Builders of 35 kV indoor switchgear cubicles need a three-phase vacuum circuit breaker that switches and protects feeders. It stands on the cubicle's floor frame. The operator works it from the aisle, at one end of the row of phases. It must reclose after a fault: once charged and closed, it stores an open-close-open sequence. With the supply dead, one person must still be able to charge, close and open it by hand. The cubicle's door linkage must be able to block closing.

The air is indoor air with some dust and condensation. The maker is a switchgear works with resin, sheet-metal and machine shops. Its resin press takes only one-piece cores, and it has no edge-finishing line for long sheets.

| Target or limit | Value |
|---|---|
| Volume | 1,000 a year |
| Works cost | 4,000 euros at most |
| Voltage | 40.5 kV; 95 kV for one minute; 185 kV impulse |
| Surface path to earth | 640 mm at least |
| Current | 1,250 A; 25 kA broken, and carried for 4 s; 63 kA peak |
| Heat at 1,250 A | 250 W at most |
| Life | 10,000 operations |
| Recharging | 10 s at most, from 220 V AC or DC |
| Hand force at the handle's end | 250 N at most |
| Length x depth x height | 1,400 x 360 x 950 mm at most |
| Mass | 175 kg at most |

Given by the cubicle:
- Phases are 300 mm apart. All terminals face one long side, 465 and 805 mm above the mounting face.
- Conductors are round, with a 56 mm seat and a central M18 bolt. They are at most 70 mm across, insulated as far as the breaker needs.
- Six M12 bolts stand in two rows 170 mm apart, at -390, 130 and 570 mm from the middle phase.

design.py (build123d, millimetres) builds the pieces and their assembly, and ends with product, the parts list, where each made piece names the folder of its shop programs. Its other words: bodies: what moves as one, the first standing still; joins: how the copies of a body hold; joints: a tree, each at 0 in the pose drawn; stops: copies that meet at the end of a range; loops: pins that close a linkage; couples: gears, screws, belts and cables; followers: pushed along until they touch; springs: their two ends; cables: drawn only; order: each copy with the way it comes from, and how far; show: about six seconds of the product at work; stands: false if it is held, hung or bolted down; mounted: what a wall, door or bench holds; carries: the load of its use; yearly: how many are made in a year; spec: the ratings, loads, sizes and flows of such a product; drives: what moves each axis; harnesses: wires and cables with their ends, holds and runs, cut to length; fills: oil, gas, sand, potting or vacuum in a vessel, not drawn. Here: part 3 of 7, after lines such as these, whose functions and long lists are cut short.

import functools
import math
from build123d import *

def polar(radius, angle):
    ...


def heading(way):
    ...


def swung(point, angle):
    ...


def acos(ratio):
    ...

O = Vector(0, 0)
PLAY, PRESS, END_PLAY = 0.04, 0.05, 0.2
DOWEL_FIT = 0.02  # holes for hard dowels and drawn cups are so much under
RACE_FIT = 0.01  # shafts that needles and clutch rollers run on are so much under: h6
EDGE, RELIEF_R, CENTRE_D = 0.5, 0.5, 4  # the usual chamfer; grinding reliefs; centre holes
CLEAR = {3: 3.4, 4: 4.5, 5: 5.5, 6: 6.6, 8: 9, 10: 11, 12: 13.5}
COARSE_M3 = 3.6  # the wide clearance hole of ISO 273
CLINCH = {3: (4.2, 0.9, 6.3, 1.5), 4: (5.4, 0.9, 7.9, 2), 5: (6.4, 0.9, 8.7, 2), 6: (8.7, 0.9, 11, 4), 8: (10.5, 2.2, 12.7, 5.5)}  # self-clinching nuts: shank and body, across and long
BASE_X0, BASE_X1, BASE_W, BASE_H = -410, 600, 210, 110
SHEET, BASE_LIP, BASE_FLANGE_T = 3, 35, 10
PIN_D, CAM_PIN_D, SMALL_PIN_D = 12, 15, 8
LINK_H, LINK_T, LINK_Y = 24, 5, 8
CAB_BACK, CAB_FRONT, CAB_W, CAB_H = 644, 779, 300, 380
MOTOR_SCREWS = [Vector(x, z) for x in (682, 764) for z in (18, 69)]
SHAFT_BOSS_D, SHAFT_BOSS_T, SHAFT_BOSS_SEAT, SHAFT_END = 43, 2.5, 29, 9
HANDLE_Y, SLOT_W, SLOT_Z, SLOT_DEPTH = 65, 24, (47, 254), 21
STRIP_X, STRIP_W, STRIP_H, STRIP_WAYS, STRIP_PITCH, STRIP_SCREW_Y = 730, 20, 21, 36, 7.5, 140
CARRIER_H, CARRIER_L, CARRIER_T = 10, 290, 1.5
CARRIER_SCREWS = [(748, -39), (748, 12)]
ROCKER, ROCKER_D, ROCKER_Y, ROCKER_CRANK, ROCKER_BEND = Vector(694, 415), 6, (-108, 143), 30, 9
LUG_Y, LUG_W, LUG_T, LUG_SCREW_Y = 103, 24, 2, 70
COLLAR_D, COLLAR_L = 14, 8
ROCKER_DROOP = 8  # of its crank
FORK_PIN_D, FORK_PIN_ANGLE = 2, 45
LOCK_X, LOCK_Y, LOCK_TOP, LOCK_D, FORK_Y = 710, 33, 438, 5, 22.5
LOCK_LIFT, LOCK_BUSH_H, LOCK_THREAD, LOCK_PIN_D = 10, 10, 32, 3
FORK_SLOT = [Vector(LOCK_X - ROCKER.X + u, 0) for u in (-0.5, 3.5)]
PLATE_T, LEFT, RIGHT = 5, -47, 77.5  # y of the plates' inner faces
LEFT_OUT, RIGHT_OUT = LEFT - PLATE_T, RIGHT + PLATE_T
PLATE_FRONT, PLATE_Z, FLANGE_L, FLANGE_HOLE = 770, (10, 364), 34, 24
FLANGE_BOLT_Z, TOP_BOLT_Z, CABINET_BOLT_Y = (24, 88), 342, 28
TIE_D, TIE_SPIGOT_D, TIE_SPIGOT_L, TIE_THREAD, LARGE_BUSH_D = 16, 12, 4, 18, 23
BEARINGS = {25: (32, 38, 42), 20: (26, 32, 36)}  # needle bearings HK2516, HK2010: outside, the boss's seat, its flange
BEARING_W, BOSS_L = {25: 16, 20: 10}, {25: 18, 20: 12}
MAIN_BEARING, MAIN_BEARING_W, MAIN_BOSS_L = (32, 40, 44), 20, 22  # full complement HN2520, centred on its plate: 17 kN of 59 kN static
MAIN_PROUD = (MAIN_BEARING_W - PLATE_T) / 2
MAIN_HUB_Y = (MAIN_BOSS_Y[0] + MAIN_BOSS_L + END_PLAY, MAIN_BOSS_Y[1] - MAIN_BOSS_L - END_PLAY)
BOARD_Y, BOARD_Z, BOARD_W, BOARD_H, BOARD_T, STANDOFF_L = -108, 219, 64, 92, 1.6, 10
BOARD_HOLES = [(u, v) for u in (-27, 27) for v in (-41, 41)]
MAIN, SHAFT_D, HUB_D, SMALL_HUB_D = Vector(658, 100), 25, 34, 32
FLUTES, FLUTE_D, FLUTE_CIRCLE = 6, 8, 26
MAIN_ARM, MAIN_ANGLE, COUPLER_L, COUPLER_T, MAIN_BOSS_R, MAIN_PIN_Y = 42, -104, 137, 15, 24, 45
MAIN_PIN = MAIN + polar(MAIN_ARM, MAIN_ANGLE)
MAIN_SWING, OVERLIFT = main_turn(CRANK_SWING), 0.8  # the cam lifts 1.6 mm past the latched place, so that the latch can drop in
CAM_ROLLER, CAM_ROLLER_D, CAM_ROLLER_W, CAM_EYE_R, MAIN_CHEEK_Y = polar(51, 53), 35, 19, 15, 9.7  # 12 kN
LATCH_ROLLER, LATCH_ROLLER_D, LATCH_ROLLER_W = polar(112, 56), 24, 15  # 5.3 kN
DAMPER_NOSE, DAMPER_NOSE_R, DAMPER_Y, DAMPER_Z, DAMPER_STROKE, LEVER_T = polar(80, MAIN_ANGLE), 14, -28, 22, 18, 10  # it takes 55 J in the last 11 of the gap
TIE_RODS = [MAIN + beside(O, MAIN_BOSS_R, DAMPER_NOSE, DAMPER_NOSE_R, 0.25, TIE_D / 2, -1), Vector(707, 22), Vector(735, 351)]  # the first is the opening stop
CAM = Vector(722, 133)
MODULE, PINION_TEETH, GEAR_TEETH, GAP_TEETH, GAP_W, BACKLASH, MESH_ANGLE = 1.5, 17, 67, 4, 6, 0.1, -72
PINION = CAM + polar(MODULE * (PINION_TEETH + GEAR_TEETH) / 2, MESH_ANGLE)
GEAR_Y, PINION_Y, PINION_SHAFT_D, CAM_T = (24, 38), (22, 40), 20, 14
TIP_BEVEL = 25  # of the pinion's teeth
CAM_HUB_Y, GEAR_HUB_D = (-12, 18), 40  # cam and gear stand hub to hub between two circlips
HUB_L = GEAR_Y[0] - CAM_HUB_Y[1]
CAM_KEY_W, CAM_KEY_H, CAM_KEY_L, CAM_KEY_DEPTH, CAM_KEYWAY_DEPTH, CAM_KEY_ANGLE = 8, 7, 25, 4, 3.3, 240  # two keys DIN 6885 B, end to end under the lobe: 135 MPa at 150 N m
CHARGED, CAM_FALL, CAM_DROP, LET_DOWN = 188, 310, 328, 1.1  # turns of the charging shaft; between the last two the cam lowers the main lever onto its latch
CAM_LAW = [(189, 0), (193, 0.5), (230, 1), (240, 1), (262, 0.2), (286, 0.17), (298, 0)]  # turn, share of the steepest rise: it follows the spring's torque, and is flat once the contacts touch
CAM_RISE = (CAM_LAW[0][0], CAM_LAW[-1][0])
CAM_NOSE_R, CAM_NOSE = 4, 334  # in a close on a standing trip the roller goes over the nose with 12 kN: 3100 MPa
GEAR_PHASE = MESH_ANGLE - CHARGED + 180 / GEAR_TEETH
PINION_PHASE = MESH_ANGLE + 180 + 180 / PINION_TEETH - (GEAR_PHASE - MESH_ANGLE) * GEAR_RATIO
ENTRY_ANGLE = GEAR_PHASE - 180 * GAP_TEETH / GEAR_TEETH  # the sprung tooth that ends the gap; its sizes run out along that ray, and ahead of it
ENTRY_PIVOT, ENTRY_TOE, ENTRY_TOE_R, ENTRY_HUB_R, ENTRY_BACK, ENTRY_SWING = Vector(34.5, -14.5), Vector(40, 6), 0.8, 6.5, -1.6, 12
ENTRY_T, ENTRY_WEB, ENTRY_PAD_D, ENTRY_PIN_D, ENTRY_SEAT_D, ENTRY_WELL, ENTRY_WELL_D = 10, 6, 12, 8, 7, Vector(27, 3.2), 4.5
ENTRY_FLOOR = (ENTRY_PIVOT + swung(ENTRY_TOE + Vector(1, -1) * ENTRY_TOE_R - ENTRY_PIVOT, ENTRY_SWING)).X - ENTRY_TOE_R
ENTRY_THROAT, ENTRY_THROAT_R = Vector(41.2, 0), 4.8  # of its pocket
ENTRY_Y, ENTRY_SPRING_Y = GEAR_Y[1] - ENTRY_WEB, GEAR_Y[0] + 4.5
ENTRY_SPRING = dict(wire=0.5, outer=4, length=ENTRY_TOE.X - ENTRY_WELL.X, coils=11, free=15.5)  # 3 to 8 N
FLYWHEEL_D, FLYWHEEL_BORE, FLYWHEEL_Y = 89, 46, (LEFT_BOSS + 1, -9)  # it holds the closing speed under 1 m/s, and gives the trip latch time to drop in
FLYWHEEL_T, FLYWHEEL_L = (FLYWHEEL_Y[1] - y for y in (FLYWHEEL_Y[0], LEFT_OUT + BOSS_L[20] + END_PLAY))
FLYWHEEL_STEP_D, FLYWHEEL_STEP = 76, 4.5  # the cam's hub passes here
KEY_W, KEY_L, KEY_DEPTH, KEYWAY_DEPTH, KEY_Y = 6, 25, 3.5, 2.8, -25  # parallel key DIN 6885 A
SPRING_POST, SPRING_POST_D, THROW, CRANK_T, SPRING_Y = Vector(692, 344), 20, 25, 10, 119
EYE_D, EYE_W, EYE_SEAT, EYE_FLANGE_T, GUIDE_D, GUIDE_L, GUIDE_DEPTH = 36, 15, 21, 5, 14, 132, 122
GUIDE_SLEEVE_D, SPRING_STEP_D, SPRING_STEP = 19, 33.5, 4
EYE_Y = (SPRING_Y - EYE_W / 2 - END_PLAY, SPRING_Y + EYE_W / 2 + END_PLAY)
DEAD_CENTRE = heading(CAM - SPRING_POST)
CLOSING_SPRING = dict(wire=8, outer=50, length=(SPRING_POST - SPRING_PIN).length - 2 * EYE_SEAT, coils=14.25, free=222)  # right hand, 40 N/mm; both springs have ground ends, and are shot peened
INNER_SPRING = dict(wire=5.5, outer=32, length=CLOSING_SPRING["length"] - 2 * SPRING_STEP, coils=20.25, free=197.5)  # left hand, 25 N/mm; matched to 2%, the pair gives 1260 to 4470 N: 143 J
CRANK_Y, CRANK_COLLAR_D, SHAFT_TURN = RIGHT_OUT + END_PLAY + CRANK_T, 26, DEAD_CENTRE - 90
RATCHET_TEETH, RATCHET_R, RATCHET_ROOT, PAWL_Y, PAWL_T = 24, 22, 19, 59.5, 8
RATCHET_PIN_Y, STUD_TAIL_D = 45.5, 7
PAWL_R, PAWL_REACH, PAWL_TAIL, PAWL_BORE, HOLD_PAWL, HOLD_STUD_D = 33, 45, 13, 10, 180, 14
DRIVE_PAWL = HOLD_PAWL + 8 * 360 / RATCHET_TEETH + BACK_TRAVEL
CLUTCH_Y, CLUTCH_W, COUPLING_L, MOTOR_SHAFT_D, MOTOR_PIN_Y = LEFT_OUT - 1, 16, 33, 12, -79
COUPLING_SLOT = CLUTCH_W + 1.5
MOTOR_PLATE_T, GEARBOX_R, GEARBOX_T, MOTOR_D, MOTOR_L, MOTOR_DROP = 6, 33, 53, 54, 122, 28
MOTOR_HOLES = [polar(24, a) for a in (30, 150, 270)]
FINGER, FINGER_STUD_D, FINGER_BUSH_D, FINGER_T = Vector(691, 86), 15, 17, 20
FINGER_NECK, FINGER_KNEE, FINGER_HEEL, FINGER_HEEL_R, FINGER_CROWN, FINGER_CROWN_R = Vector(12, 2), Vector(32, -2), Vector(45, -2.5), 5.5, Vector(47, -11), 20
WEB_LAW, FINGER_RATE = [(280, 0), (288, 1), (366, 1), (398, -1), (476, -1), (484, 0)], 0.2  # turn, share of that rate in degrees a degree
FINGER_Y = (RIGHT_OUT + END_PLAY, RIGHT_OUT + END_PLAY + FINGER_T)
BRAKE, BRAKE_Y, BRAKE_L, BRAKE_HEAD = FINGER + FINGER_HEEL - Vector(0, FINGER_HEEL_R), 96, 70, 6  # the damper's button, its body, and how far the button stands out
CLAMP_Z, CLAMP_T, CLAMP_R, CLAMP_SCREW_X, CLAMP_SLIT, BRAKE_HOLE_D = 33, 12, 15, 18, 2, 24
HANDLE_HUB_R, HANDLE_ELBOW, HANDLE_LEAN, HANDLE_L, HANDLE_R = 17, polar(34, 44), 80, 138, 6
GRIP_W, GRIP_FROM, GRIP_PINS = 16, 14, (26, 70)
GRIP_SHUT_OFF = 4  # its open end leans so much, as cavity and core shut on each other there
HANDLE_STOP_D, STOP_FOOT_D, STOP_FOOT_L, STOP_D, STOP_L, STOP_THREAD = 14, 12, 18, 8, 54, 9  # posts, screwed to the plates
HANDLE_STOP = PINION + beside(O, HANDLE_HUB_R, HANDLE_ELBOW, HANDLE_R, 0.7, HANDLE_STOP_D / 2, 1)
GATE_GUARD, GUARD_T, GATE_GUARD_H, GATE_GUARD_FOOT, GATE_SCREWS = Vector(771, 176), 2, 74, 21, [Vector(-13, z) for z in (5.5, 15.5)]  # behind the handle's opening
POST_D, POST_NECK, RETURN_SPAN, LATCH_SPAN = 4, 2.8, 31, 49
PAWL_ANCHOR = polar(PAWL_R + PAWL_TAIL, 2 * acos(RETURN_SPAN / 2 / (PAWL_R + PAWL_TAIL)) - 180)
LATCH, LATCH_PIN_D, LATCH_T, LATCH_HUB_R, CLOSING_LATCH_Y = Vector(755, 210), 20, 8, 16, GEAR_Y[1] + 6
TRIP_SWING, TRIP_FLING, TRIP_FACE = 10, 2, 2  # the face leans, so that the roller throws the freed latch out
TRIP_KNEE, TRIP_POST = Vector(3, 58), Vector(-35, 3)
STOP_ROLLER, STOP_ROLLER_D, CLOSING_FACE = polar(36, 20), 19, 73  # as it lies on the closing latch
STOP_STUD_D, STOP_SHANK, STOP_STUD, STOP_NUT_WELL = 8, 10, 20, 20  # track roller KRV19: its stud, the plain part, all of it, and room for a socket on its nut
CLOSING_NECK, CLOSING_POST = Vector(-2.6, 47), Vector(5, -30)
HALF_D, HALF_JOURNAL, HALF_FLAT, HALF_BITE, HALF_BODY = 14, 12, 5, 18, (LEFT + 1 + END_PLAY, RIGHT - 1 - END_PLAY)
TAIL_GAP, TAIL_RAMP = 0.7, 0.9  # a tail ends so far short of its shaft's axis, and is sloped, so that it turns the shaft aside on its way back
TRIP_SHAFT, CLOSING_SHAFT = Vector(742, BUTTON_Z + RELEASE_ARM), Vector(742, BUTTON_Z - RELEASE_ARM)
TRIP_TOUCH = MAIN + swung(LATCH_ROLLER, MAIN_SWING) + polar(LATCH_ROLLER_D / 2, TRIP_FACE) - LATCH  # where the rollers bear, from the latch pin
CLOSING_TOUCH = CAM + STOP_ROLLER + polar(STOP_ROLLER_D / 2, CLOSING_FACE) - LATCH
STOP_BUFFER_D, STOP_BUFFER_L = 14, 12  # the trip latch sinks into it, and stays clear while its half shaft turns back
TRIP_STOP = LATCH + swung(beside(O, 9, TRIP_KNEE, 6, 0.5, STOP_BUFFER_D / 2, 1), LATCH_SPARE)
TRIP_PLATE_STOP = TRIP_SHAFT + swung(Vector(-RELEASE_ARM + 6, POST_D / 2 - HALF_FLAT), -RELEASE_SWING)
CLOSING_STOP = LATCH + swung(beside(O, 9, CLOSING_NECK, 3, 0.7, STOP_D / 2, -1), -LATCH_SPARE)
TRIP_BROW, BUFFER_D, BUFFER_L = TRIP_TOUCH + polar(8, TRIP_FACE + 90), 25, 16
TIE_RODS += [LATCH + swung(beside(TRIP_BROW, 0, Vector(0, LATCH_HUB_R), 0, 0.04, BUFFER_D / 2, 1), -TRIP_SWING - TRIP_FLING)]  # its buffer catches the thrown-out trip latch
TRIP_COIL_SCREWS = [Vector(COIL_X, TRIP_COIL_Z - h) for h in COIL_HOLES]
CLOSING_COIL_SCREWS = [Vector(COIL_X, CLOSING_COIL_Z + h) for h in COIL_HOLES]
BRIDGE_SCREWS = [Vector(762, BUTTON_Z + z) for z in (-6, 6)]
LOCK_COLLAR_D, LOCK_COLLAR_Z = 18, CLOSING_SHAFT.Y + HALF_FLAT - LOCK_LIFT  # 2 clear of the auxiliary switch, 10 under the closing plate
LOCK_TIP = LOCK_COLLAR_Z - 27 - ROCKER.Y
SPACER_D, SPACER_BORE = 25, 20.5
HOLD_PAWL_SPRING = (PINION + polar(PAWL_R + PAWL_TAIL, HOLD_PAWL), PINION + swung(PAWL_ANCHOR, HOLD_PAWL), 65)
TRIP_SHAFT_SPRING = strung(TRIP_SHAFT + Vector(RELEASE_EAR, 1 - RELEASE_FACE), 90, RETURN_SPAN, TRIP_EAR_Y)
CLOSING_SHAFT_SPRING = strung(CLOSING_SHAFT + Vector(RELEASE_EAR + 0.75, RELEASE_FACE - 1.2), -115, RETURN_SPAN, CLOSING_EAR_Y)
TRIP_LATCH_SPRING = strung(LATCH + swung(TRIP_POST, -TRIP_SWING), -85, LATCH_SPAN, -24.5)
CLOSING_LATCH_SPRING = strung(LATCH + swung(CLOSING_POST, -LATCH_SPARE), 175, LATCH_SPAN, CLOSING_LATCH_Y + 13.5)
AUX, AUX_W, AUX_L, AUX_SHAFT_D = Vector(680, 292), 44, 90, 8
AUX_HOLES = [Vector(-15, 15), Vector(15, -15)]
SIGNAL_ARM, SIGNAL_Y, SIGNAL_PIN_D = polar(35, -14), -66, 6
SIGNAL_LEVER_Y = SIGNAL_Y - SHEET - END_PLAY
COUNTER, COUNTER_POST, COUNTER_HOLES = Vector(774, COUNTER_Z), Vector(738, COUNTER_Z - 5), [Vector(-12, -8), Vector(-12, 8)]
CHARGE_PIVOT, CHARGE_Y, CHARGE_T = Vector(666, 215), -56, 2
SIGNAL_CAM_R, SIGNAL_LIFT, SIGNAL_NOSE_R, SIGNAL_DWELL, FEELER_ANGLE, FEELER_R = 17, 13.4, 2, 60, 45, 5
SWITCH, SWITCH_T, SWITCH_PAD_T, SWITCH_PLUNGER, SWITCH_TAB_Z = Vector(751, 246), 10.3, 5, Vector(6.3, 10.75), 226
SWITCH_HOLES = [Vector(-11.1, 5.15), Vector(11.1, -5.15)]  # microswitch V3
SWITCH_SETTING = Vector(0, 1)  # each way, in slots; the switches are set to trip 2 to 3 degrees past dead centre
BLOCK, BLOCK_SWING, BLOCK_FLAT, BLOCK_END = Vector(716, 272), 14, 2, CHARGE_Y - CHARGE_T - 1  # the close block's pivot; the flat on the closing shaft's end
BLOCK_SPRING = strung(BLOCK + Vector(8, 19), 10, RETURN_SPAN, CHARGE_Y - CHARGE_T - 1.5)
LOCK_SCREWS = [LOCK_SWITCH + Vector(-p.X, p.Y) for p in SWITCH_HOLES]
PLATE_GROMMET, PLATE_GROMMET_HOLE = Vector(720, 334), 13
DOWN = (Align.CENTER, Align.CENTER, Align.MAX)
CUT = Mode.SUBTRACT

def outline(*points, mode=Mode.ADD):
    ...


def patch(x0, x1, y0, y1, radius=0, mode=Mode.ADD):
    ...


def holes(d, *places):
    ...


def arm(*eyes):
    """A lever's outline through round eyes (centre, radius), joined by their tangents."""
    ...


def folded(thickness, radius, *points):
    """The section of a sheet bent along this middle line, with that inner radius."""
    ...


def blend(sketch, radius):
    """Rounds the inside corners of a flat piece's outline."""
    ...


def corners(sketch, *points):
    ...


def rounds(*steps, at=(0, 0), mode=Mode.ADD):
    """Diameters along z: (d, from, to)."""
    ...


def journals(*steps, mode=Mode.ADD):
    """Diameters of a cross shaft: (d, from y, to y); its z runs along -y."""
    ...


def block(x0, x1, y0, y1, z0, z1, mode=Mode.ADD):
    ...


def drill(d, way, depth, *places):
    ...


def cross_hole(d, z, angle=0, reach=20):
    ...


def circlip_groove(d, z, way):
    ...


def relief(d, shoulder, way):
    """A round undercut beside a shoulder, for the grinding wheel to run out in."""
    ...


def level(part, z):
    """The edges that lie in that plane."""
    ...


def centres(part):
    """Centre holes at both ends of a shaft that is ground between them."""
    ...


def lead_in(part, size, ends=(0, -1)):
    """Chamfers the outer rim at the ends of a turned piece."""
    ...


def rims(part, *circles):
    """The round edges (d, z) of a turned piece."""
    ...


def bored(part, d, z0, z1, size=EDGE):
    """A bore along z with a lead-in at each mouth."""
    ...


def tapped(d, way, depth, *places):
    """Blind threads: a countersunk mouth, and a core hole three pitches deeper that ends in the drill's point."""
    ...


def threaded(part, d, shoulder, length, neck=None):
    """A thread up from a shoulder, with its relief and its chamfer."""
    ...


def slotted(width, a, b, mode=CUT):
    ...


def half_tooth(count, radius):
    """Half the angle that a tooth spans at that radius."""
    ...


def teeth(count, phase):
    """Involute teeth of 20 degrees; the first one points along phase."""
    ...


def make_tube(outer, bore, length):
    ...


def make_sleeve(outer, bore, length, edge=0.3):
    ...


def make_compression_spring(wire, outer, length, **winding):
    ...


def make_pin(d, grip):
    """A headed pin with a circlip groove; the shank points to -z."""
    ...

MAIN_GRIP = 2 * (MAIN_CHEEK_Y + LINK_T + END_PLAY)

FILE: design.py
def make_terminal_carrier():
    riser, top, low = (STRIP_W - CARRIER_T) / 2, CARRIER_H - CARRIER_T / 2, CARRIER_T / 2
    with BuildPart() as carrier:
        with BuildSketch(Plane.XZ):
            folded(CARRIER_T, CARRIER_T, (-STRIP_W / 2, top), (riser, top), (riser, low), (25, low))
        extrude(amount=CARRIER_L / 2, both=True)
        drill(CLEAR[5], (0, 0, 1), CARRIER_T, *[(x - STRIP_X, y) for x, y in CARRIER_SCREWS])
        drill(CLINCH[3][0], (0, 0, 1), CARRIER_H, (0, -STRIP_SCREW_Y), (0, STRIP_SCREW_Y))
    return carrier.part


def make_rocker_bracket():
    eye = ROCKER.Y - CAB_H
    with BuildPart() as bracket:
        with BuildSketch(Plane.YZ):
            folded(LUG_T, LUG_T, (-LUG_Y, eye + LUG_W), (-LUG_Y, LUG_T / 2), (LUG_Y, LUG_T / 2), (LUG_Y, eye + LUG_W))
        extrude(amount=LUG_W, both=True)
        with BuildSketch(Plane.XZ):
            arm((Vector(0, -1), LUG_W / 2), (Vector(0, eye), LUG_W / 2))
            holes(ROCKER_D + 0.2, (0, eye))
        extrude(amount=CAB_W, both=True, mode=Mode.INTERSECT)
        drill(CLEAR[5], (0, 0, 1), LUG_T, (0, -LUG_SCREW_Y), (0, LUG_SCREW_Y))
        drill(16, (0, 0, 1), LUG_T, (LOCK_X - ROCKER.X, LOCK_Y))
    return bracket.part


def make_rocker_rod():
    start, corner = ROCKER_Y
    with BuildPart() as rod:
        with BuildLine() as path:
            FilletPolyline((0, start), (0, corner), (ROCKER_CRANK, corner), radius=ROCKER_BEND)
        with BuildSketch(Plane.XZ.offset(-start)):
            Circle(ROCKER_D / 2)
        sweep(path=path.wire())
        chamfer(rod.faces().filter_by(GeomType.PLANE).edges(), EDGE)
        with Locations(Location((0, FORK_Y, 0), (0, 90 - FORK_PIN_ANGLE - ROCKER_DROOP, 0))):
            Cylinder(FORK_PIN_D / 2, 2 * ROCKER_D, mode=CUT)
    return rod.part


def make_rocker_collar():
    with BuildPart() as collar:
        Cylinder(COLLAR_D / 2, COLLAR_L)
        lead_in(collar, EDGE)
        Hole(ROCKER_D / 2 + 0.05)
        drill(4, (0, 1, 0), COLLAR_D, O)
    return collar.part


def make_rocker_fork():
    reach = LOCK_X - ROCKER.X
    with BuildPart() as fork:
        with BuildSketch() as flat:
            arm((Vector(6, CAB_H + LUG_T + 4 - ROCKER.Y), 4), (O, COLLAR_D / 2), (Vector(reach + 3, 0), 5))  # its heel rests on the bracket
            blend(flat, 2)
            holes(ROCKER_D + 0.1, O)
            slotted(LOCK_PIN_D + 0.1, *FORK_SLOT)
        extrude(amount=COLLAR_L / 2, both=True)
        cross_hole(FORK_PIN_D, 0, FORK_PIN_ANGLE)
    return fork.part


def make_interlock_rod():
    """Its origin is the cross pin, level with the rocker."""
    with BuildPart() as rod:
        rounds((LOCK_D, LOCK_TIP, LOCK_TOP - ROCKER.Y))
        lead_in(rod, 0.6)
        cross_hole(LOCK_PIN_D - DOWEL_FIT, 0, 90)
    return rod.part


def make_interlock_sleeve():
    """Pinned on the rod; it rests on the bush."""
    low = CAB_H + LOCK_BUSH_H - ROCKER.Y
    with BuildPart() as sleeve:
        rounds((8, low, 4))
        lead_in(sleeve, 0.3)
        Hole(LOCK_D / 2 + 0.05)
        cross_hole(LOCK_PIN_D - DOWEL_FIT, 0, 90)
    return sleeve.part


def make_interlock_bush():
    with BuildPart() as bush:
        rounds((12, 0, LOCK_BUSH_H), (8 + PRESS, -20, 0))
        lead_in(bush, 0.5)
        Hole(LOCK_D / 2 + 0.05)
    return bush.part


def make_interlock_collar():
    return make_sleeve(LOCK_COLLAR_D, LOCK_D, 6)


def make_control_board():
    with BuildPart() as board:
        with BuildSketch():
            Rectangle(BOARD_W, BOARD_H)
            holes(3.2, *BOARD_HOLES)
        extrude(amount=BOARD_T)
    return board.part


# ---------------------------------------------------------------- mechanism


def flanged_plate(outside, posts, slots, *own_holes):
    """Its origin is the main shaft; two flanges bolt to the cabinet's back."""
    low, high = PLATE_Z
    flanges = ((BASE_X1 + SHEET, low, 104, FLANGE_BOLT_Z), (CAB_BACK + SHEET, 320, high, [TOP_BOLT_Z]))
    lower, upper = (x + 2 * PLATE_T + 1 for x, *_ in flanges)
    with BuildPart() as plate:
        with BuildSketch(Plane.XY.shift_origin(-MAIN)) as flat:
            outline((lower, low), (PLATE_FRONT, low), (PLATE_FRONT, high), (upper, high), (upper, 156), (lower, 116))
            fillet(flat.vertices().group_by(Axis.X)[-1] + corners(flat, (upper, 156), (lower, 116)), 6)
            holes(MAIN_BEARING[1], MAIN)
            holes(BEARINGS[25][1], CAM)
            holes(BEARINGS[20][1], PINION)
            holes(HALF_JOURNAL + 2, TRIP_SHAFT, CLOSING_SHAFT)
            holes(LATCH_PIN_D, LATCH)
            holes(LARGE_BUSH_D, SPRING_POST)
            holes(TIE_SPIGOT_D, *TIE_RODS)
            holes(COARSE_M3, *BRIDGE_SCREWS)
            for d, *places in own_holes:
                holes(d, *places)
            for place in slots:
                slotted(COARSE_M3, place - SWITCH_SETTING, place + SWITCH_SETTING)
        extrude(amount=PLATE_T)
        with Locations(*[Pos(p - MAIN) * outside for p in posts]):
            CounterSinkHole(CLEAR[6] / 2, 6.72, PLATE_T, 90)
        for x, z0, z1, bolts in flanges:
            back = x - MAIN.X
            with BuildSketch(Plane.XZ.offset(MAIN.Y - z1)):
                folded(PLATE_T, PLATE_T, (back + 2 * PLATE_T + 1, PLATE_T / 2), (back + PLATE_T / 2, PLATE_T / 2), (back + PLATE_T / 2, FLANGE_L))
            extrude(amount=z1 - z0)
            drill(CLINCH[8][0], (1, 0, 0), PLATE_T, *[(back, z - MAIN.Y, FLANGE_HOLE) for z in bolts])
    return plate.part


def make_near_plate():
    return flanged_plate(
        Pos(0, 0, PLATE_T), [TRIP_STOP], [SWITCH + p for p in SWITCH_HOLES],
        (6, CHARGE_PIVOT, BLOCK),
        (AUX_SHAFT_D + 2, AUX),
        (PLATE_GROMMET_HOLE, PLATE_GROMMET),
        (POST_D, TRIP_SHAFT_SPRING[1], TRIP_LATCH_SPRING[1], BLOCK_SPRING[1]),
        (POST_D - DOWEL_FIT, TRIP_PLATE_STOP),
        (CLEAR[4], *TRIP_COIL_SCREWS, *[AUX + p for p in AUX_HOLES]),
        (3, *[COUNTER + p for p in COUNTER_HOLES]),
    )


def make_far_plate():
    return flanged_plate(
        Rot(180, 0, 0), [CLOSING_STOP, HANDLE_STOP], LOCK_SCREWS,
        (10, PINION + polar(PAWL_R, HOLD_PAWL)),
        (FINGER_STUD_D, FINGER),
        (POST_D, CLOSING_SHAFT_SPRING[1], CLOSING_LATCH_SPRING[1], HOLD_PAWL_SPRING[1]),
        (CLEAR[4], *CLOSING_COIL_SCREWS, *[GATE_GUARD + p for p in GATE_SCREWS]),
    )


def make_tie_rod():
    """Its spigots keep the bearings of the two plates in line."""
    length = RIGHT - LEFT
    with BuildPart() as rod:
        rounds((TIE_D, 0, length), (TIE_SPIGOT_D - PLAY, -TIE_SPIGOT_L, length + TIE_SPIGOT_L))
        lead_in(rod, EDGE)
        tapped(8, (0, 0, 1), TIE_THREAD, (0, 0, -TIE_SPIGOT_L))
        tapped(8, (0, 0, -1), TIE_THREAD, (0, 0, length + TIE_SPIGOT_L))
    return rod.part


def make_latch_buffer():
    return make_tube(BUFFER_D, TIE_D + END_PLAY, BUFFER_L)


def make_stop_buffer():
    return make_tube(STOP_BUFFER_D, STOP_D + END_PLAY, STOP_BUFFER_L)


def make_latch_stop():
    with BuildPart() as post:
        rounds((STOP_FOOT_D, 0, STOP_FOOT_L), (STOP_D, 0, STOP_L))
        lead_in(post, 0.3)
        fillet(rims(post, (STOP_D, STOP_FOOT_L)), 1.5)
        tapped(6, (0, 0, 1), STOP_THREAD, O)
    return post.part


def make_handle_stop():
    with BuildPart() as post:
        rounds((HANDLE_STOP_D, 0, STOP_FOOT_L))
        lead_in(post, 0.3)
        tapped(6, (0, 0, 1), STOP_THREAD, O)
    return post.part


def make_bearing_boss(shaft_d, sizes, width, length, proud=0):
    """The needle bearing is pressed in against a lip, whose outer face takes the shaft's end thrust."""
    bore, seat, flange = sizes
    with BuildPart() as boss:
        rounds((seat + PRESS, 0, proud + PLATE_T), (flange, proud + PLATE_T, length))
        lead_in(boss, EDGE)
        rounds((bore - DOWEL_FIT, 0, width), (shaft_d + 2, 0, length), mode=CUT)
        chamfer(rims(boss, (bore, 0), (shaft_d + 2, length)), EDGE)
    return boss.part


def make_main_boss():
    """Its shoulder is welded to the plate all round, with a fillet of 4; it is bored afterwards."""
    return make_bearing_boss(SHAFT_D, MAIN_BEARING, MAIN_BEARING_W, MAIN_BOSS_L, MAIN_PROUD)


def make_large_boss():
    """For the charging shaft."""
    return make_bearing_boss(25, BEARINGS[25], BEARING_W[25], BOSS_L[25])


def make_small_boss():
    return make_bearing_boss(20, BEARINGS[20], BEARING_W[20], BOSS_L[20])


def fluted_section():
    """The main shaft's end, for the cubicle's interlock lever; a hand meets it, so its edges are round."""
    with BuildSketch(mode=Mode.PRIVATE) as section:
        Circle((SHAFT_D - RACE_FIT) / 2)
        with PolarLocations(FLUTE_CIRCLE / 2, FLUTES):
            Circle(FLUTE_D / 2, mode=CUT)
        fillet(section.vertices(), EDGE)
    return section.sketch


def make_main_shaft():
    end = CAB_W / 2 + SHAFT_END
    with BuildPart() as shaft:
        journals((SHAFT_D - RACE_FIT, -end, CAB_W / 2 + SHAFT_BOSS_T))
        lead_in(shaft, 1)
        with BuildSketch(Plane.XY.offset(CAB_W / 2 + SHAFT_BOSS_T)):
            Circle(SHAFT_D)
            add(fluted_section(), mode=CUT)
        extrude(amount=SHAFT_END, mode=CUT)
        with Locations((0, 0, end)):
            with PolarLocations(FLUTE_CIRCLE / 2, FLUTES):
                Cone(0, FLUTE_D / 2 + EDGE, FLUTE_D / 2 + EDGE, align=DOWN, mode=CUT)
        cross_hole(6, -MAIN_PIN_Y)
        cross_hole(4, LEVER_T / 2 - SIGNAL_LEVER_Y, heading(SIGNAL_ARM) + 90)
    return shaft.part


def make_main_hub():
    with BuildPart() as hub:
        journals((HUB_D, *MAIN_HUB_Y))
        lead_in(hub, EDGE)
        bored(hub, SHAFT_D, -MAIN_HUB_Y[1], -MAIN_HUB_Y[0])
        cross_hole(6, -MAIN_PIN_Y)
    return hub.part


def make_main_cheek():
    with BuildPart() as cheek:
        with BuildSketch():
            arm((MAIN_PIN - MAIN, 13), (O, MAIN_BOSS_R), (CAM_ROLLER, CAM_EYE_R), (LATCH_ROLLER, 9))
            holes(HUB_D + END_PLAY, O)
            holes(PIN_D, MAIN_PIN - MAIN)
            holes(CAM_PIN_D, CAM_ROLLER)
            holes(SMALL_PIN_D, LATCH_ROLLER)
        extrude(amount=LINK_T)
    return cheek.part


def make_damper_arm():
    with BuildPart() as lever:
        with BuildSketch():
            arm((O, MAIN_BOSS_R), (DAMPER_NOSE, DAMPER_NOSE_R))
            holes(HUB_D + END_PLAY, O)
            holes(PIN_D + 5, MAIN_PIN - MAIN)  # way in for the main pin
        extrude(amount=LEVER_T)
    return lever.part


def make_cam_roller_pin():
    return make_pin(CAM_PIN_D, MAIN_GRIP)


def make_small_pin():
    return make_pin(SMALL_PIN_D, MAIN_GRIP)


def cam_rise(turn, law=CAM_LAW):
    """The area under a cam's law, up to that turn."""
    spans = [(min(turn, b) - a, low, (high - low) / (b - a)) for (a, low), (b, high) in zip(law, law[1:]) if turn > a]
    return sum(run * (low + gain * run / 2) for run, low, gain in spans)


def cam_lift(turn):
    """The main shaft's turn at that turn of the charging shaft: the rise, a dwell, and the let-down."""
    return (MAIN_SWING + OVERLIFT) * cam_rise(turn) / cam_rise(CAM_FALL) - LET_DOWN * (max(turn - CAM_FALL, 0) / (CAM_DROP - CAM_FALL)) ** 2


def finger_lift(turn):
    """The damper finger's turn at that turn of the charging shaft."""
    return FINGER_RATE * (cam_rise(360, WEB_LAW) - cam_rise(turn, WEB_LAW))


def cam_point(turn, pivot=MAIN, follower=CAM_ROLLER, radius=CAM_ROLLER_D / 2, lift=cam_lift):
    """Where a round follower touches its cam, in the cam's own frame."""
    centre = lambda t: swung(pivot + swung(follower, lift(t)) - CAM, -t)
    return centre(turn) + polar(radius, heading(centre(turn + 0.01) - centre(turn - 0.01)) - 90)


def keyed_bore(part, z0, z1):
    bored(part, SHAFT_D, z0, z1)
    with Locations(Rot(0, 0, CAM_KEY_ANGLE)):
        block(0, SHAFT_D / 2 + CAM_KEYWAY_DEPTH, -CAM_KEY_W / 2, CAM_KEY_W / 2, z0, z1, mode=CUT)


def cam_hub(stock=0):
    """It bulges over the keyway, where the main lever leaves room."""
    with BuildSketch(mode=Mode.PRIVATE) as hub:
        arm((O, SMALL_HUB_D / 2 + stock), (polar(12, CAM_KEY_ANGLE), 9.5 + stock))
    return hub.sketch


def make_closing_cam():
    """Behind its nose it is hollow, so that the roller has room to fall back."""
    track = [cam_point(CAM_RISE[0] + (CAM_NOSE - CAM_RISE[0]) * k / 70) for k in range(71)]
    nose = track[-1]
    root = polar(track[0].length, heading(nose) + 12)
    with BuildPart() as cam:
        with BuildSketch() as flat:
            with BuildLine():
                Spline(*track)
                RadiusArc(nose, root, -CAM_ROLLER_D / 2 - 4)
                ThreePointArc(root, cam_point(CHARGED / 2), track[0])
            make_face()
            fillet(corners(flat, nose), CAM_NOSE_R)
            fillet(corners(flat, root), 5)
        extrude(amount=CAM_T / 2, both=True)
        extrude(Pos(0, 0, -CAM_HUB_Y[1]) * cam_hub(), amount=CAM_HUB_Y[1] - CAM_HUB_Y[0])
        fillet(cam.edges(Select.NEW), EDGE)
        keyed_bore(cam, -CAM_HUB_Y[1], -CAM_HUB_Y[0])
    return cam.part


def gear_gap():
    """The middle line of the cut that takes the four teeth away."""
    r, middle, half = MODULE * (GEAR_TEETH / 2 - 1.25) + GAP_W / 2 - 0.8, GEAR_PHASE - 180 / GEAR_TEETH, 180 * (GAP_TEETH - 1) / GEAR_TEETH
    return Edge.make_three_point_arc(*[polar(r, middle + a) for a in (-half, 0, half)])

def make_large_gear():
    """Four teeth are cut away, so that the pinion runs free once the spring is charged; the entry tooth lies in a pocket under the gap."""
    width = GEAR_Y[1] - GEAR_Y[0]
    with BuildPart() as gear:
        with BuildSketch():
            teeth(GEAR_TEETH, GEAR_PHASE)
            SlotArc(gear_gap(), GAP_W, mode=CUT)
            holes(STOP_STUD_D, swung(STOP_ROLLER, -CHARGED))  # KRV19: 8 H7 for its plain shank
            holes(ENTRY_SEAT_D, swung(ENTRY_PIVOT, ENTRY_ANGLE))
        extrude(amount=width)
        rounds((GEAR_HUB_D, width, width + HUB_L))
        fillet(rims(gear, (GEAR_HUB_D, width)), 2)
        with BuildPart(mode=CUT) as well:
            rounds((STOP_NUT_WELL, STOP_SHANK, width), at=swung(STOP_ROLLER, -CHARGED))
            fillet(level(well, STOP_SHANK), EDGE)
        lead_in(gear, EDGE, ends=[-1])
        keyed_bore(gear, 0, width + HUB_L)
        with BuildPart(mode=CUT) as pocket:
            extrude(entry_pocket(), amount=width)
            fillet(level(pocket, ENTRY_WEB), EDGE)
        drill(ENTRY_WELL_D, polar(1, ENTRY_ANGLE), ENTRY_SPRING["length"], swung(ENTRY_WELL, ENTRY_ANGLE) + Vector(0, 0, GEAR_Y[1] - ENTRY_SPRING_Y))
    return gear.part


def entry_pocket():
    """The floor of the pocket: one wall takes the tooth's back; another ends the swing of its toe, and is square to the spring's well all across its mouth."""
    with BuildSketch(Plane.XY.offset(ENTRY_WEB).rotated((0, 0, ENTRY_ANGLE)), mode=Mode.PRIVATE) as pocket:
        arm((ENTRY_PIVOT, ENTRY_HUB_R + 0.7), (ENTRY_THROAT, ENTRY_THROAT_R))
        patch(ENTRY_FLOOR, ENTRY_FLOOR + 22, ENTRY_BACK, ENTRY_TOE.Y + 4, 3.5)
        patch(ENTRY_FLOOR, ENTRY_TOE.X, ENTRY_BACK, ENTRY_WELL.Y)
    return pocket.sketch


def make_entry_tooth():
    """It folds forward under the free-running pinion, and stands firm to turn the pinion into step as the gear starts to close."""
    with BuildPart() as tooth:
        with BuildSketch(Plane.XY.shift_origin(-ENTRY_PIVOT).offset(EDGE)) as flat:
            teeth(GEAR_TEETH, 0)
            patch(ENTRY_TOE.X + 1, MODULE * GEAR_TEETH, ENTRY_BACK, -ENTRY_BACK, mode=Mode.INTERSECT)
            patch(ENTRY_TOE.X, ENTRY_TOE.X + 4, ENTRY_BACK, ENTRY_TOE.Y, ENTRY_TOE_R)
            arm((ENTRY_PIVOT, ENTRY_HUB_R), (Vector(ENTRY_TOE.X + 2, 0), 1.9))
            blend(flat, 1.6)
        extrude(amount=ENTRY_T - EDGE)
        rounds((ENTRY_PAD_D, 0, EDGE))  # keeps the tooth off the pocket's fillet
        rounds((ENTRY_PIN_D, 0, ENTRY_T), mode=CUT)
    return tooth.part


def make_entry_pin():
    with BuildPart() as pin:
        rounds((ENTRY_SEAT_D + PRESS, -ENTRY_WEB, 0), (ENTRY_PIN_D - PLAY, 0, ENTRY_T + END_PLAY), (ENTRY_PIN_D + 3, ENTRY_T + END_PLAY, ENTRY_T + 2))
        lead_in(pin, EDGE)
    return pin.part


def make_entry_spring():
    return make_compression_spring(**ENTRY_SPRING)


SIGNAL_PIN_Y, KEYSEAT_Y = LEFT_OUT - END_PLAY - LEVER_T / 2, (CAM_HUB_Y[0], GEAR_Y[1] + CAM_KEY_L + EDGE)


def make_charging_journal():
    with BuildPart() as shaft:
        journals((SHAFT_D - RACE_FIT, LEFT_OUT - END_PLAY - LEVER_T, CRANK_Y))
        lead_in(shaft, 1, ends=[-1])
        relief(SHAFT_D, CRANK_T - CRANK_Y, 1)
        circlip_groove(SHAFT_D, -CAM_HUB_Y[0], 1)
        circlip_groove(SHAFT_D, -GEAR_Y[1], -1)
        with Locations((0, 0, END_PLAY + LEVER_T - LEFT_OUT)):
            Cone(0, CENTRE_D / 2, CENTRE_D / 2, align=DOWN, mode=CUT)
    return shaft.part


def make_crank_journal():
    with BuildPart() as pin:
        journals((CRANK_COLLAR_D + 3, CRANK_Y - CRANK_T / 2, CRANK_Y), (CRANK_COLLAR_D, CRANK_Y, EYE_Y[0]), (SPRING_POST_D - PLAY, EYE_Y[0], EYE_Y[1] + 4))
        lead_in(pin, 0.8, ends=[0])
        fillet(rims(pin, (CRANK_COLLAR_D, -CRANK_Y)), 1.2)
        relief(SPRING_POST_D, -EYE_Y[0], -1)
        circlip_groove(SPRING_POST_D, -EYE_Y[1], -1)
    return pin.part


def crank_web():
    (start, _), *_, (end, _) = WEB_LAW
    point = lambda turn: swung(cam_point(turn, FINGER, FINGER_CROWN, FINGER_CROWN_R, finger_lift), -SHAFT_TURN)
    track = [point(turn) for turn in range(start, end + 1, 2)]
    return Face(Wire([Edge.make_spline(track), Edge.make_three_point_arc(track[-1], point(CHARGED), track[0])]))


def make_charging_shaft():
    """Shaft, web and crank pin are one forging, the throw along y. The keyseat runs on past the gear, where the keys are laid in."""
    shaft, pin = make_charging_journal(), make_crank_journal()
    with BuildPart() as crankshaft:
        add(shaft)
        extrude(Pos(0, 0, -CRANK_Y) * crank_web(), amount=CRANK_T, dir=(0, 0, 1))
        add(Pos(0, THROW) * pin)
        with BuildSketch(Plane.YZ.rotated((0, 0, CAM_KEY_ANGLE - SHAFT_TURN)).offset(SHAFT_D / 2 - CAM_KEY_DEPTH)):
            slotted(CAM_KEY_W, *[(0, -y) for y in KEYSEAT_Y], Mode.ADD)
        extrude(amount=CAM_KEY_H, mode=CUT)
        cross_hole(4, -SIGNAL_PIN_Y, FEELER_ANGLE + 90 - SHAFT_TURN)
    return crankshaft.part


def make_damper_finger():
    """The crank's web slides on its greased crown; its heel stands on the closing damper."""
    with BuildPart() as finger:
        with BuildSketch() as flat:
            with Locations(FINGER_CROWN):
                Circle(FINGER_CROWN_R)
            patch(0, FINGER_HEEL.X + FINGER_HEEL_R, FINGER_HEEL.Y, FINGER_CROWN_R, mode=Mode.INTERSECT)
            fillet(flat.vertices().sort_by(Axis.Y)[-1], 2)
            arm((O, 12.5), (FINGER_NECK, 4), (FINGER_KNEE, 3), (Vector(FINGER_HEEL.X, FINGER_KNEE.Y), 3))
            with Locations(FINGER_HEEL):
                Circle(FINGER_HEEL_R)
            blend(flat, 5)
            fillet(corners(flat, FINGER_NECK + Vector(2, 4)), 8)
            holes(FINGER_BUSH_D, O)
        extrude(amount=FINGER_T)
    return finger.part


def make_finger_stud():
    """Its head is welded to the inside of the far plate."""
    return make_pin(FINGER_STUD_D, FINGER_Y[1] + END_PLAY - RIGHT)


def make_damper_clamp(bore=20):
    """Welded on edge to the far plate; a screw across the slit locks the damper in its thread M20 x 1.5."""
    with BuildPart() as clamp:
        with BuildSketch() as flat:
            patch(-CLAMP_R, CLAMP_SCREW_X + 7, RIGHT_OUT - BRAKE_Y, CLAMP_R)
            fillet(corners(flat, (-CLAMP_R, CLAMP_R)), 12)
            holes(bore, O)
            patch(0, 2 * CLAMP_SCREW_X, -CLAMP_SLIT / 2, CLAMP_SLIT / 2, mode=CUT)
        extrude(amount=CLAMP_T)
        for d, way in ((CLEAR[6], 1), (6, -1)):
            drill(d, (0, way, 0), CLAMP_R, (CLAMP_SCREW_X, 0, CLAMP_T / 2))
    return clamp.part


def make_spring_post():
    """Pinned in the sleeve's eye; it rocks in the two plates."""
    with BuildPart() as post:
        journals((SPRING_POST_D - PLAY, LEFT_OUT - 4, EYE_Y[1] + 1))
        lead_in(post, 0.8)
        circlip_groove(SPRING_POST_D, -LEFT_OUT, 1)
        circlip_groove(SPRING_POST_D, -RIGHT_OUT - END_PLAY, -1)
        cross_hole(6, -SPRING_Y, DEAD_CENTRE + 90)
    return post.part


def spring_head(part):
    """The round head of rod and sleeve, the flange that the closing spring sits on, and the step that centres it and seats the inner spring."""
    rounds((EYE_D, -EYE_D / 2, EYE_SEAT), (CLOSING_SPRING["outer"], EYE_SEAT - EYE_FLANGE_T, EYE_SEAT), (SPRING_STEP_D, EYE_SEAT, EYE_SEAT + SPRING_STEP))
    lead_in(part, 1, ends=[0])


def spring_eye(bore):
    for s in (-1, 1):
        block(-EYE_D, EYE_D, s * EYE_W / 2, s * EYE_D, -EYE_D, EYE_SEAT - EYE_FLANGE_T, mode=CUT)
    cross_hole(bore, 0, 90)


def make_spring_rod(eye=True):
    with BuildPart() as rod:
        spring_head(rod)
        rounds((GUIDE_D - 0.15, EYE_SEAT, EYE_SEAT + GUIDE_L))
        lead_in(rod, 1.5, ends=[-1])
        if eye:
            spring_eye(LARGE_BUSH_D)
    return rod.part


def make_spring_sleeve(eye=True):
    floor, drilled = EYE_SEAT + GUIDE_L - GUIDE_DEPTH, GUIDE_D - 0.5
    with BuildPart() as sleeve:
        spring_head(sleeve)
        rounds((GUIDE_SLEEVE_D, EYE_SEAT, EYE_SEAT + GUIDE_L))
        lead_in(sleeve, 1, ends=[-1])
        rounds((GUIDE_D, floor, floor + GUIDE_DEPTH), (drilled, floor - 1, floor), mode=CUT)
        with Locations((0, 0, floor - 1)):
            Cone(0, drilled / 2, 0.3 * drilled, align=DOWN, mode=CUT)
        chamfer(rims(sleeve, (GUIDE_D, floor + GUIDE_DEPTH)), EDGE)
        if eye:
            spring_eye(SPRING_POST_D)
            cross_hole(6, 0)
            cross_hole(4, floor + 4)  # vent
    return sleeve.part


def make_closing_spring():
    return make_compression_spring(**CLOSING_SPRING)


def make_inner_spring():
    return make_compression_spring(**INNER_SPRING)


def tip_bevels():
    """For each tooth of the pinion: the leading edge of its tip, and the way that its bevel falls from there."""
    tip = MODULE * (PINION_TEETH / 2 + 1)
    middles = [PINION_PHASE + 360 * k / PINION_TEETH for k in range(PINION_TEETH)]
    return [(polar(tip, a - half_tooth(PINION_TEETH, tip)), a + 90 + TIP_BEVEL) for a in middles]


def make_pinion_shaft(bevelled=True):
    """Its teeth have no top land for the entry tooth to butt on: the bevel turns the pinion on, the way that pawls and clutch leave free."""
    collar = FLYWHEEL_Y[1]
    with BuildPart() as shaft:
        journals((PINION_SHAFT_D - RACE_FIT, CLUTCH_Y - CLUTCH_W - 1, RIGHT_OUT), (PINION_SHAFT_D + 1, collar, PINION_Y[0]), (MODULE * (PINION_TEETH + 2), collar, collar + 4))
        lead_in(shaft, 1)
        centres(shaft)
        relief(PINION_SHAFT_D, -collar, 1)
        relief(PINION_SHAFT_D, -PINION_Y[1], -1)
        with BuildSketch(Plane.XY.offset(-PINION_Y[1])):
            teeth(PINION_TEETH, PINION_PHASE)
        extrude(amount=PINION_Y[1] - PINION_Y[0])
        if bevelled:
            with BuildSketch(Plane.XY.offset(-PINION_Y[1])):
                for edge, way in tip_bevels():
                    outline(edge - polar(MODULE, way), edge + polar(MODULE, way - 90), edge + polar(1.5 * MODULE, way))
            extrude(amount=PINION_Y[1] - PINION_Y[0], mode=CUT)
        cross_hole(6, -RATCHET_PIN_Y)
        with BuildSketch(Plane.YZ.offset(PINION_SHAFT_D / 2 - KEY_DEPTH)):
            with Locations((0, -KEY_Y)):
                SlotOverall(KEY_L, KEY_W, rotation=90)
        extrude(amount=KEY_W, mode=CUT)
    return shaft.part


def make_flywheel_hub():
    """Keyed to the pinion shaft, between its collar and the near boss."""
    with BuildPart() as hub:
        add(make_sleeve(SMALL_HUB_D, PINION_SHAFT_D, FLYWHEEL_L, EDGE))
        block(0, PINION_SHAFT_D / 2 + KEYWAY_DEPTH, -KEY_W / 2, KEY_W / 2, 0, FLYWHEEL_L, mode=CUT)
    return hub.part


def make_flywheel_bush():
    """Bonded between hub and rim, 220 N m/rad: the entry tooth starts the bare pinion, and the rim follows softly."""
    return make_tube(FLYWHEEL_BORE - END_PLAY / 2, SMALL_HUB_D + END_PLAY / 2, FLYWHEEL_T)


def make_flywheel():
    with BuildPart() as rim:
        rounds((FLYWHEEL_STEP_D, 0, FLYWHEEL_T), (FLYWHEEL_D, FLYWHEEL_STEP, FLYWHEEL_T))
        lead_in(rim, 1, ends=(0, 1, -1))
        bored(rim, FLYWHEEL_BORE, 0, FLYWHEEL_T, 1)
    return rim.part


def make_motor_coupling():
    """Holds the roller clutch, which lets handle and closing spring overrun the motor. With its pin out, the motor lifts out through the slot."""
    with BuildPart() as coupling:
        rounds((HUB_D, 0, CLUTCH_W + 5), (22, 0, COUPLING_L))
        lead_in(coupling, EDGE)
        rounds((BEARINGS[20][0] - DOWEL_FIT, 0, CLUTCH_W), (22, 0, CLUTCH_W + 2), (MOTOR_SHAFT_D, 0, COUPLING_L), mode=CUT)
        chamfer(rims(coupling, (BEARINGS[20][0], 0), (MOTOR_SHAFT_D, COUPLING_L)), EDGE)
        block(-MOTOR_SHAFT_D / 2, MOTOR_SHAFT_D / 2, 0, HUB_D, COUPLING_SLOT, COUPLING_L, mode=CUT)
        cross_hole(4, CLUTCH_Y - MOTOR_PIN_Y)
    return coupling.part


def make_motor_plate():
    (x0, z0, _), (x1, z1, _) = MOTOR_SCREWS[0], MOTOR_SCREWS[-1]
    with BuildPart() as plate:
        with BuildSketch(Plane.XY.shift_origin(-PINION)) as flat:
            outline((x0 - 8, z0 - 7), (x1 + 8, z0 - 7), (x1 + 8, PINION.Y + 26), (PINION.X - 32, PINION.Y + 26), (x0 - 8, z1 + 8))
            fillet(flat.vertices(), 5)
            holes(5, *MOTOR_SCREWS)
        extrude(amount=MOTOR_PLATE_T)
        with Locations(*[p + Vector(0, 0, MOTOR_PLATE_T) for p in MOTOR_HOLES]):
            CounterSinkHole(CLEAR[6] / 2, 6.72, MOTOR_PLATE_T, 90)
    return plate.part


def make_ratchet_wheel():
    pitch, length = 360 / RATCHET_TEETH, PAWL_Y - PINION_Y[1]
    with BuildPart() as wheel:
        with BuildSketch() as flat:
            outline(*[polar(r, k * pitch + a) for k in range(RATCHET_TEETH) for r, a in ((RATCHET_R, -1.5), (RATCHET_R, 0), (RATCHET_ROOT - 3, 0))])
            fillet([v for v in flat.vertices() if Vector(v).length < RATCHET_ROOT], 1.3)
        extrude(amount=PAWL_T)
        rounds((SMALL_HUB_D, PAWL_T, length))
        fillet(rims(wheel, (SMALL_HUB_D, PAWL_T)), 1.5)
        lead_in(wheel, EDGE, ends=[-1])
        bored(wheel, PINION_SHAFT_D, 0, length)
        cross_hole(6, PAWL_Y - RATCHET_PIN_Y)
    return wheel.part


def make_pawl():
    """Its origin is its stud; the wheel's centre lies along -x."""
    on_wheel = lambda r, angle: polar(r, angle) - Vector(PAWL_R, 0)
    with BuildPart() as pawl:
        with BuildSketch() as flat:
            arm((O, 8), (Vector(PAWL_TAIL, 0), 4.5))
            outline(on_wheel(RATCHET_ROOT + 0.08, 0.2 - PAWL_REACH), on_wheel(RATCHET_R + 2, 0.2 - PAWL_REACH), polar(8, -70), polar(8, 165), on_wheel(RATCHET_R + 0.8, 15 - PAWL_REACH))
            blend(flat, 2)
            holes(PAWL_BORE, O)
            holes(POST_D, (PAWL_TAIL, 0))
        extrude(amount=PAWL_T)
    return pawl.part


PAWL_END = PAWL_Y - PAWL_T - END_PLAY


def make_drive_pawl_stud():
    near, far = HANDLE_Y - LEVER_T / 2, HANDLE_Y + LEVER_T / 2
    with BuildPart() as stud:
        journals((14, PAWL_END - 2, PAWL_END), (PAWL_BORE - PLAY, PAWL_END, near), (8 + PRESS, near, far), (STUD_TAIL_D, far, RIGHT - 0.5))
        lead_in(stud, 0.4)
    return stud.part


def make_holding_pawl_stud():
    """Its z is the breaker's y."""
    shoulder = RIGHT_OUT - 1.5
    with BuildPart() as stud:
        rounds((PAWL_BORE - PLAY, PAWL_END - 3, RIGHT), (HOLD_STUD_D, PAWL_Y + END_PLAY, RIGHT), (10 + PRESS, RIGHT, shoulder))
        lead_in(stud, EDGE)
        threaded(stud, 8, shoulder, 11)
        circlip_groove(PAWL_BORE, PAWL_END, -1)
    return stud.part


def make_handle_lever():
    stud, anchor = polar(PAWL_R, DRIVE_PAWL), swung(PAWL_ANCHOR, DRIVE_PAWL)
    with BuildPart() as lever:
        with BuildSketch() as flat:
            arm((O, HANDLE_HUB_R), (stud, 9), (anchor, HANDLE_R), (O, HANDLE_HUB_R), (HANDLE_ELBOW, HANDLE_R), (HANDLE_ELBOW + polar(HANDLE_L, HANDLE_LEAN), HANDLE_R))
            outline(O, anchor, stud)
            blend(flat, 4)
            holes(LARGE_BUSH_D, O)
            holes(8, stud)
            holes(POST_D, anchor)
            holes(3, *[HANDLE_ELBOW + polar(u, HANDLE_LEAN) for u in GRIP_PINS])
        extrude(amount=LEVER_T)
    return lever.part


def grip_body(over, start, radius):
    """The lever's front and tip, so much larger all round, with round edges; the sides open toward +y with the mould's draft."""
    half, front, back = LEVER_T / 2 + over, -HANDLE_R - max(over, radius), HANDLE_R + 2
    lean, shut_off = ((back - front) * math.tan(math.radians(angle)) for angle in (1, GRIP_SHUT_OFF))
    with BuildPart(mode=Mode.PRIVATE) as body:
        with BuildSketch() as side:
            outline((start + shut_off, front), (HANDLE_L - front, front), (HANDLE_L - front + lean, back), (start, back))
            fillet(corners(side, (HANDLE_L - front, front)), -front)
        extrude(amount=GRIP_W, both=True)
        with BuildSketch(Plane.YZ):
            outline((front, -half), (back, -half - lean), (back, half + lean), (front, half))
        extrude(amount=2 * HANDLE_L, mode=Mode.INTERSECT)
        fillet([e for e in body.edges() if abs(e.center().Z) > 1 and e.center().Y < HANDLE_R and e.center().X > start + 1], radius)
    return body.part


def make_handle_grip(pins=GRIP_PINS):
    """A channel over the lever; x runs up the lever from its elbow."""
    with BuildPart() as grip:
        add(grip_body((GRIP_W - LEVER_T) / 2 - 0.3, GRIP_FROM, 2.5))
        add(grip_body(0.05, 0, 0.6), mode=CUT)
        drill(3, (0, 0, 1), 2 * GRIP_W, *[(u, 0, -GRIP_W) for u in pins])
    return grip.part


HANDLE_COIL_R, HANDLE_WIRE, HANDLE_COIL_PITCH, HANDLE_LEG, HANDLE_PRELOAD = 21.5, 2, 2.6, 25, 24  # 0.3 to 1 N m
HANDLE_COIL_FROM = HOLD_PAWL - acos((HANDLE_COIL_R + (HANDLE_WIRE + HOLD_STUD_D) / 2) / PAWL_R)
HANDLE_COIL_TO = DRIVE_PAWL + acos((HANDLE_COIL_R + (HANDLE_WIRE + STUD_TAIL_D) / 2) / PAWL_R) - 720
HANDLE_COIL_RISE = HANDLE_COIL_PITCH * (HANDLE_COIL_FROM - HANDLE_COIL_TO) / 360
HANDLE_COIL_Y = RIGHT - 1.8


def make_handle_spring():
    """A torsion spring round the pinion shaft's boss; it sits wound up by its preload."""
    with BuildPart() as spring:
        with BuildLine() as path:
            coil = Helix(HANDLE_COIL_PITCH, HANDLE_COIL_RISE, HANDLE_COIL_R, lefthand=True)
            tip = Vector(HANDLE_COIL_R, HANDLE_LEG)
            Line(tip, coil @ 0)
            Line(coil @ 1, coil @ 1 + polar(HANDLE_LEG, heading(coil % 1)))
        with BuildSketch(Plane(origin=tip, z_dir=(0, -1, 0))):
            Circle(HANDLE_WIRE / 2)
        sweep(path=path.wire())
    return spring.part


def latch_tip(shaft, way):
    """The end of a latch's tail, which leans on the half-round shaft; way is the sense in which the latch is thrown out."""
    reach, angle = (shaft - LATCH).length, heading(shaft - LATCH)
    flank, back = (angle - way * math.degrees(math.asin(s / reach)) for s in (HALF_D / 2 + 0.05, HALF_D / 2 + 5))
    outline(polar(reach - TAIL_GAP, flank), polar(reach - TAIL_GAP - TAIL_RAMP, back), polar(reach - 14, back), polar(reach - 14, flank))
    return polar(reach - 14, (flank + back) / 2)


def make_trip_latch():
    """Drawn as it props the closed breaker; its belly rides on the roller while the breaker is open."""
    with BuildPart() as latch:
        with BuildSketch() as flat:
            outline(TRIP_BROW, TRIP_TOUCH + polar(8, TRIP_FACE - 90), (-24, -17), (0, -LATCH_HUB_R), (0, LATCH_HUB_R))
            holes(2 * LATCH_ROLLER.length + LATCH_ROLLER_D, swung(MAIN - LATCH, TRIP_SWING))
            Circle(LATCH_HUB_R)
            arm((O, 9), (TRIP_KNEE, 6), (latch_tip(TRIP_SHAFT, -1), 4))
            blend(flat, 1.5)
            holes(LATCH_PIN_D, O)
            holes(POST_D, TRIP_POST)
        extrude(amount=LATCH_T)
    return latch.part


def make_closing_latch():
    heel, toe = CLOSING_TOUCH + polar(3, CLOSING_FACE + 90), CLOSING_TOUCH + polar(5, CLOSING_FACE - 90)
    with BuildPart() as latch:
        with BuildSketch() as flat:
            outline(heel, toe, (12, 0), (-8, 0), (heel.X - 1, -30))
            Circle(LATCH_HUB_R)
            latch_tip(CLOSING_SHAFT, 1)
            arm((O, 9), (CLOSING_NECK, 3))
            blend(flat, 1.5)
            holes(LATCH_PIN_D, O)
            holes(POST_D, CLOSING_POST)
        extrude(amount=LATCH_T)
    return latch.part


def make_latch_pin():
    with BuildPart() as pin:
        journals((LATCH_PIN_D - PLAY, LEFT_OUT - 3, RIGHT_OUT + 3.5))
        lead_in(pin, 0.6)
        circlip_groove(LATCH_PIN_D, -LEFT_OUT, 1)
        circlip_groove(LATCH_PIN_D, -RIGHT_OUT - END_PLAY, -1)
    return pin.part


def make_latch_spacer(y0, y1):
    return make_tube(SPACER_D, SPACER_BORE, y1 - y0 - END_PLAY)
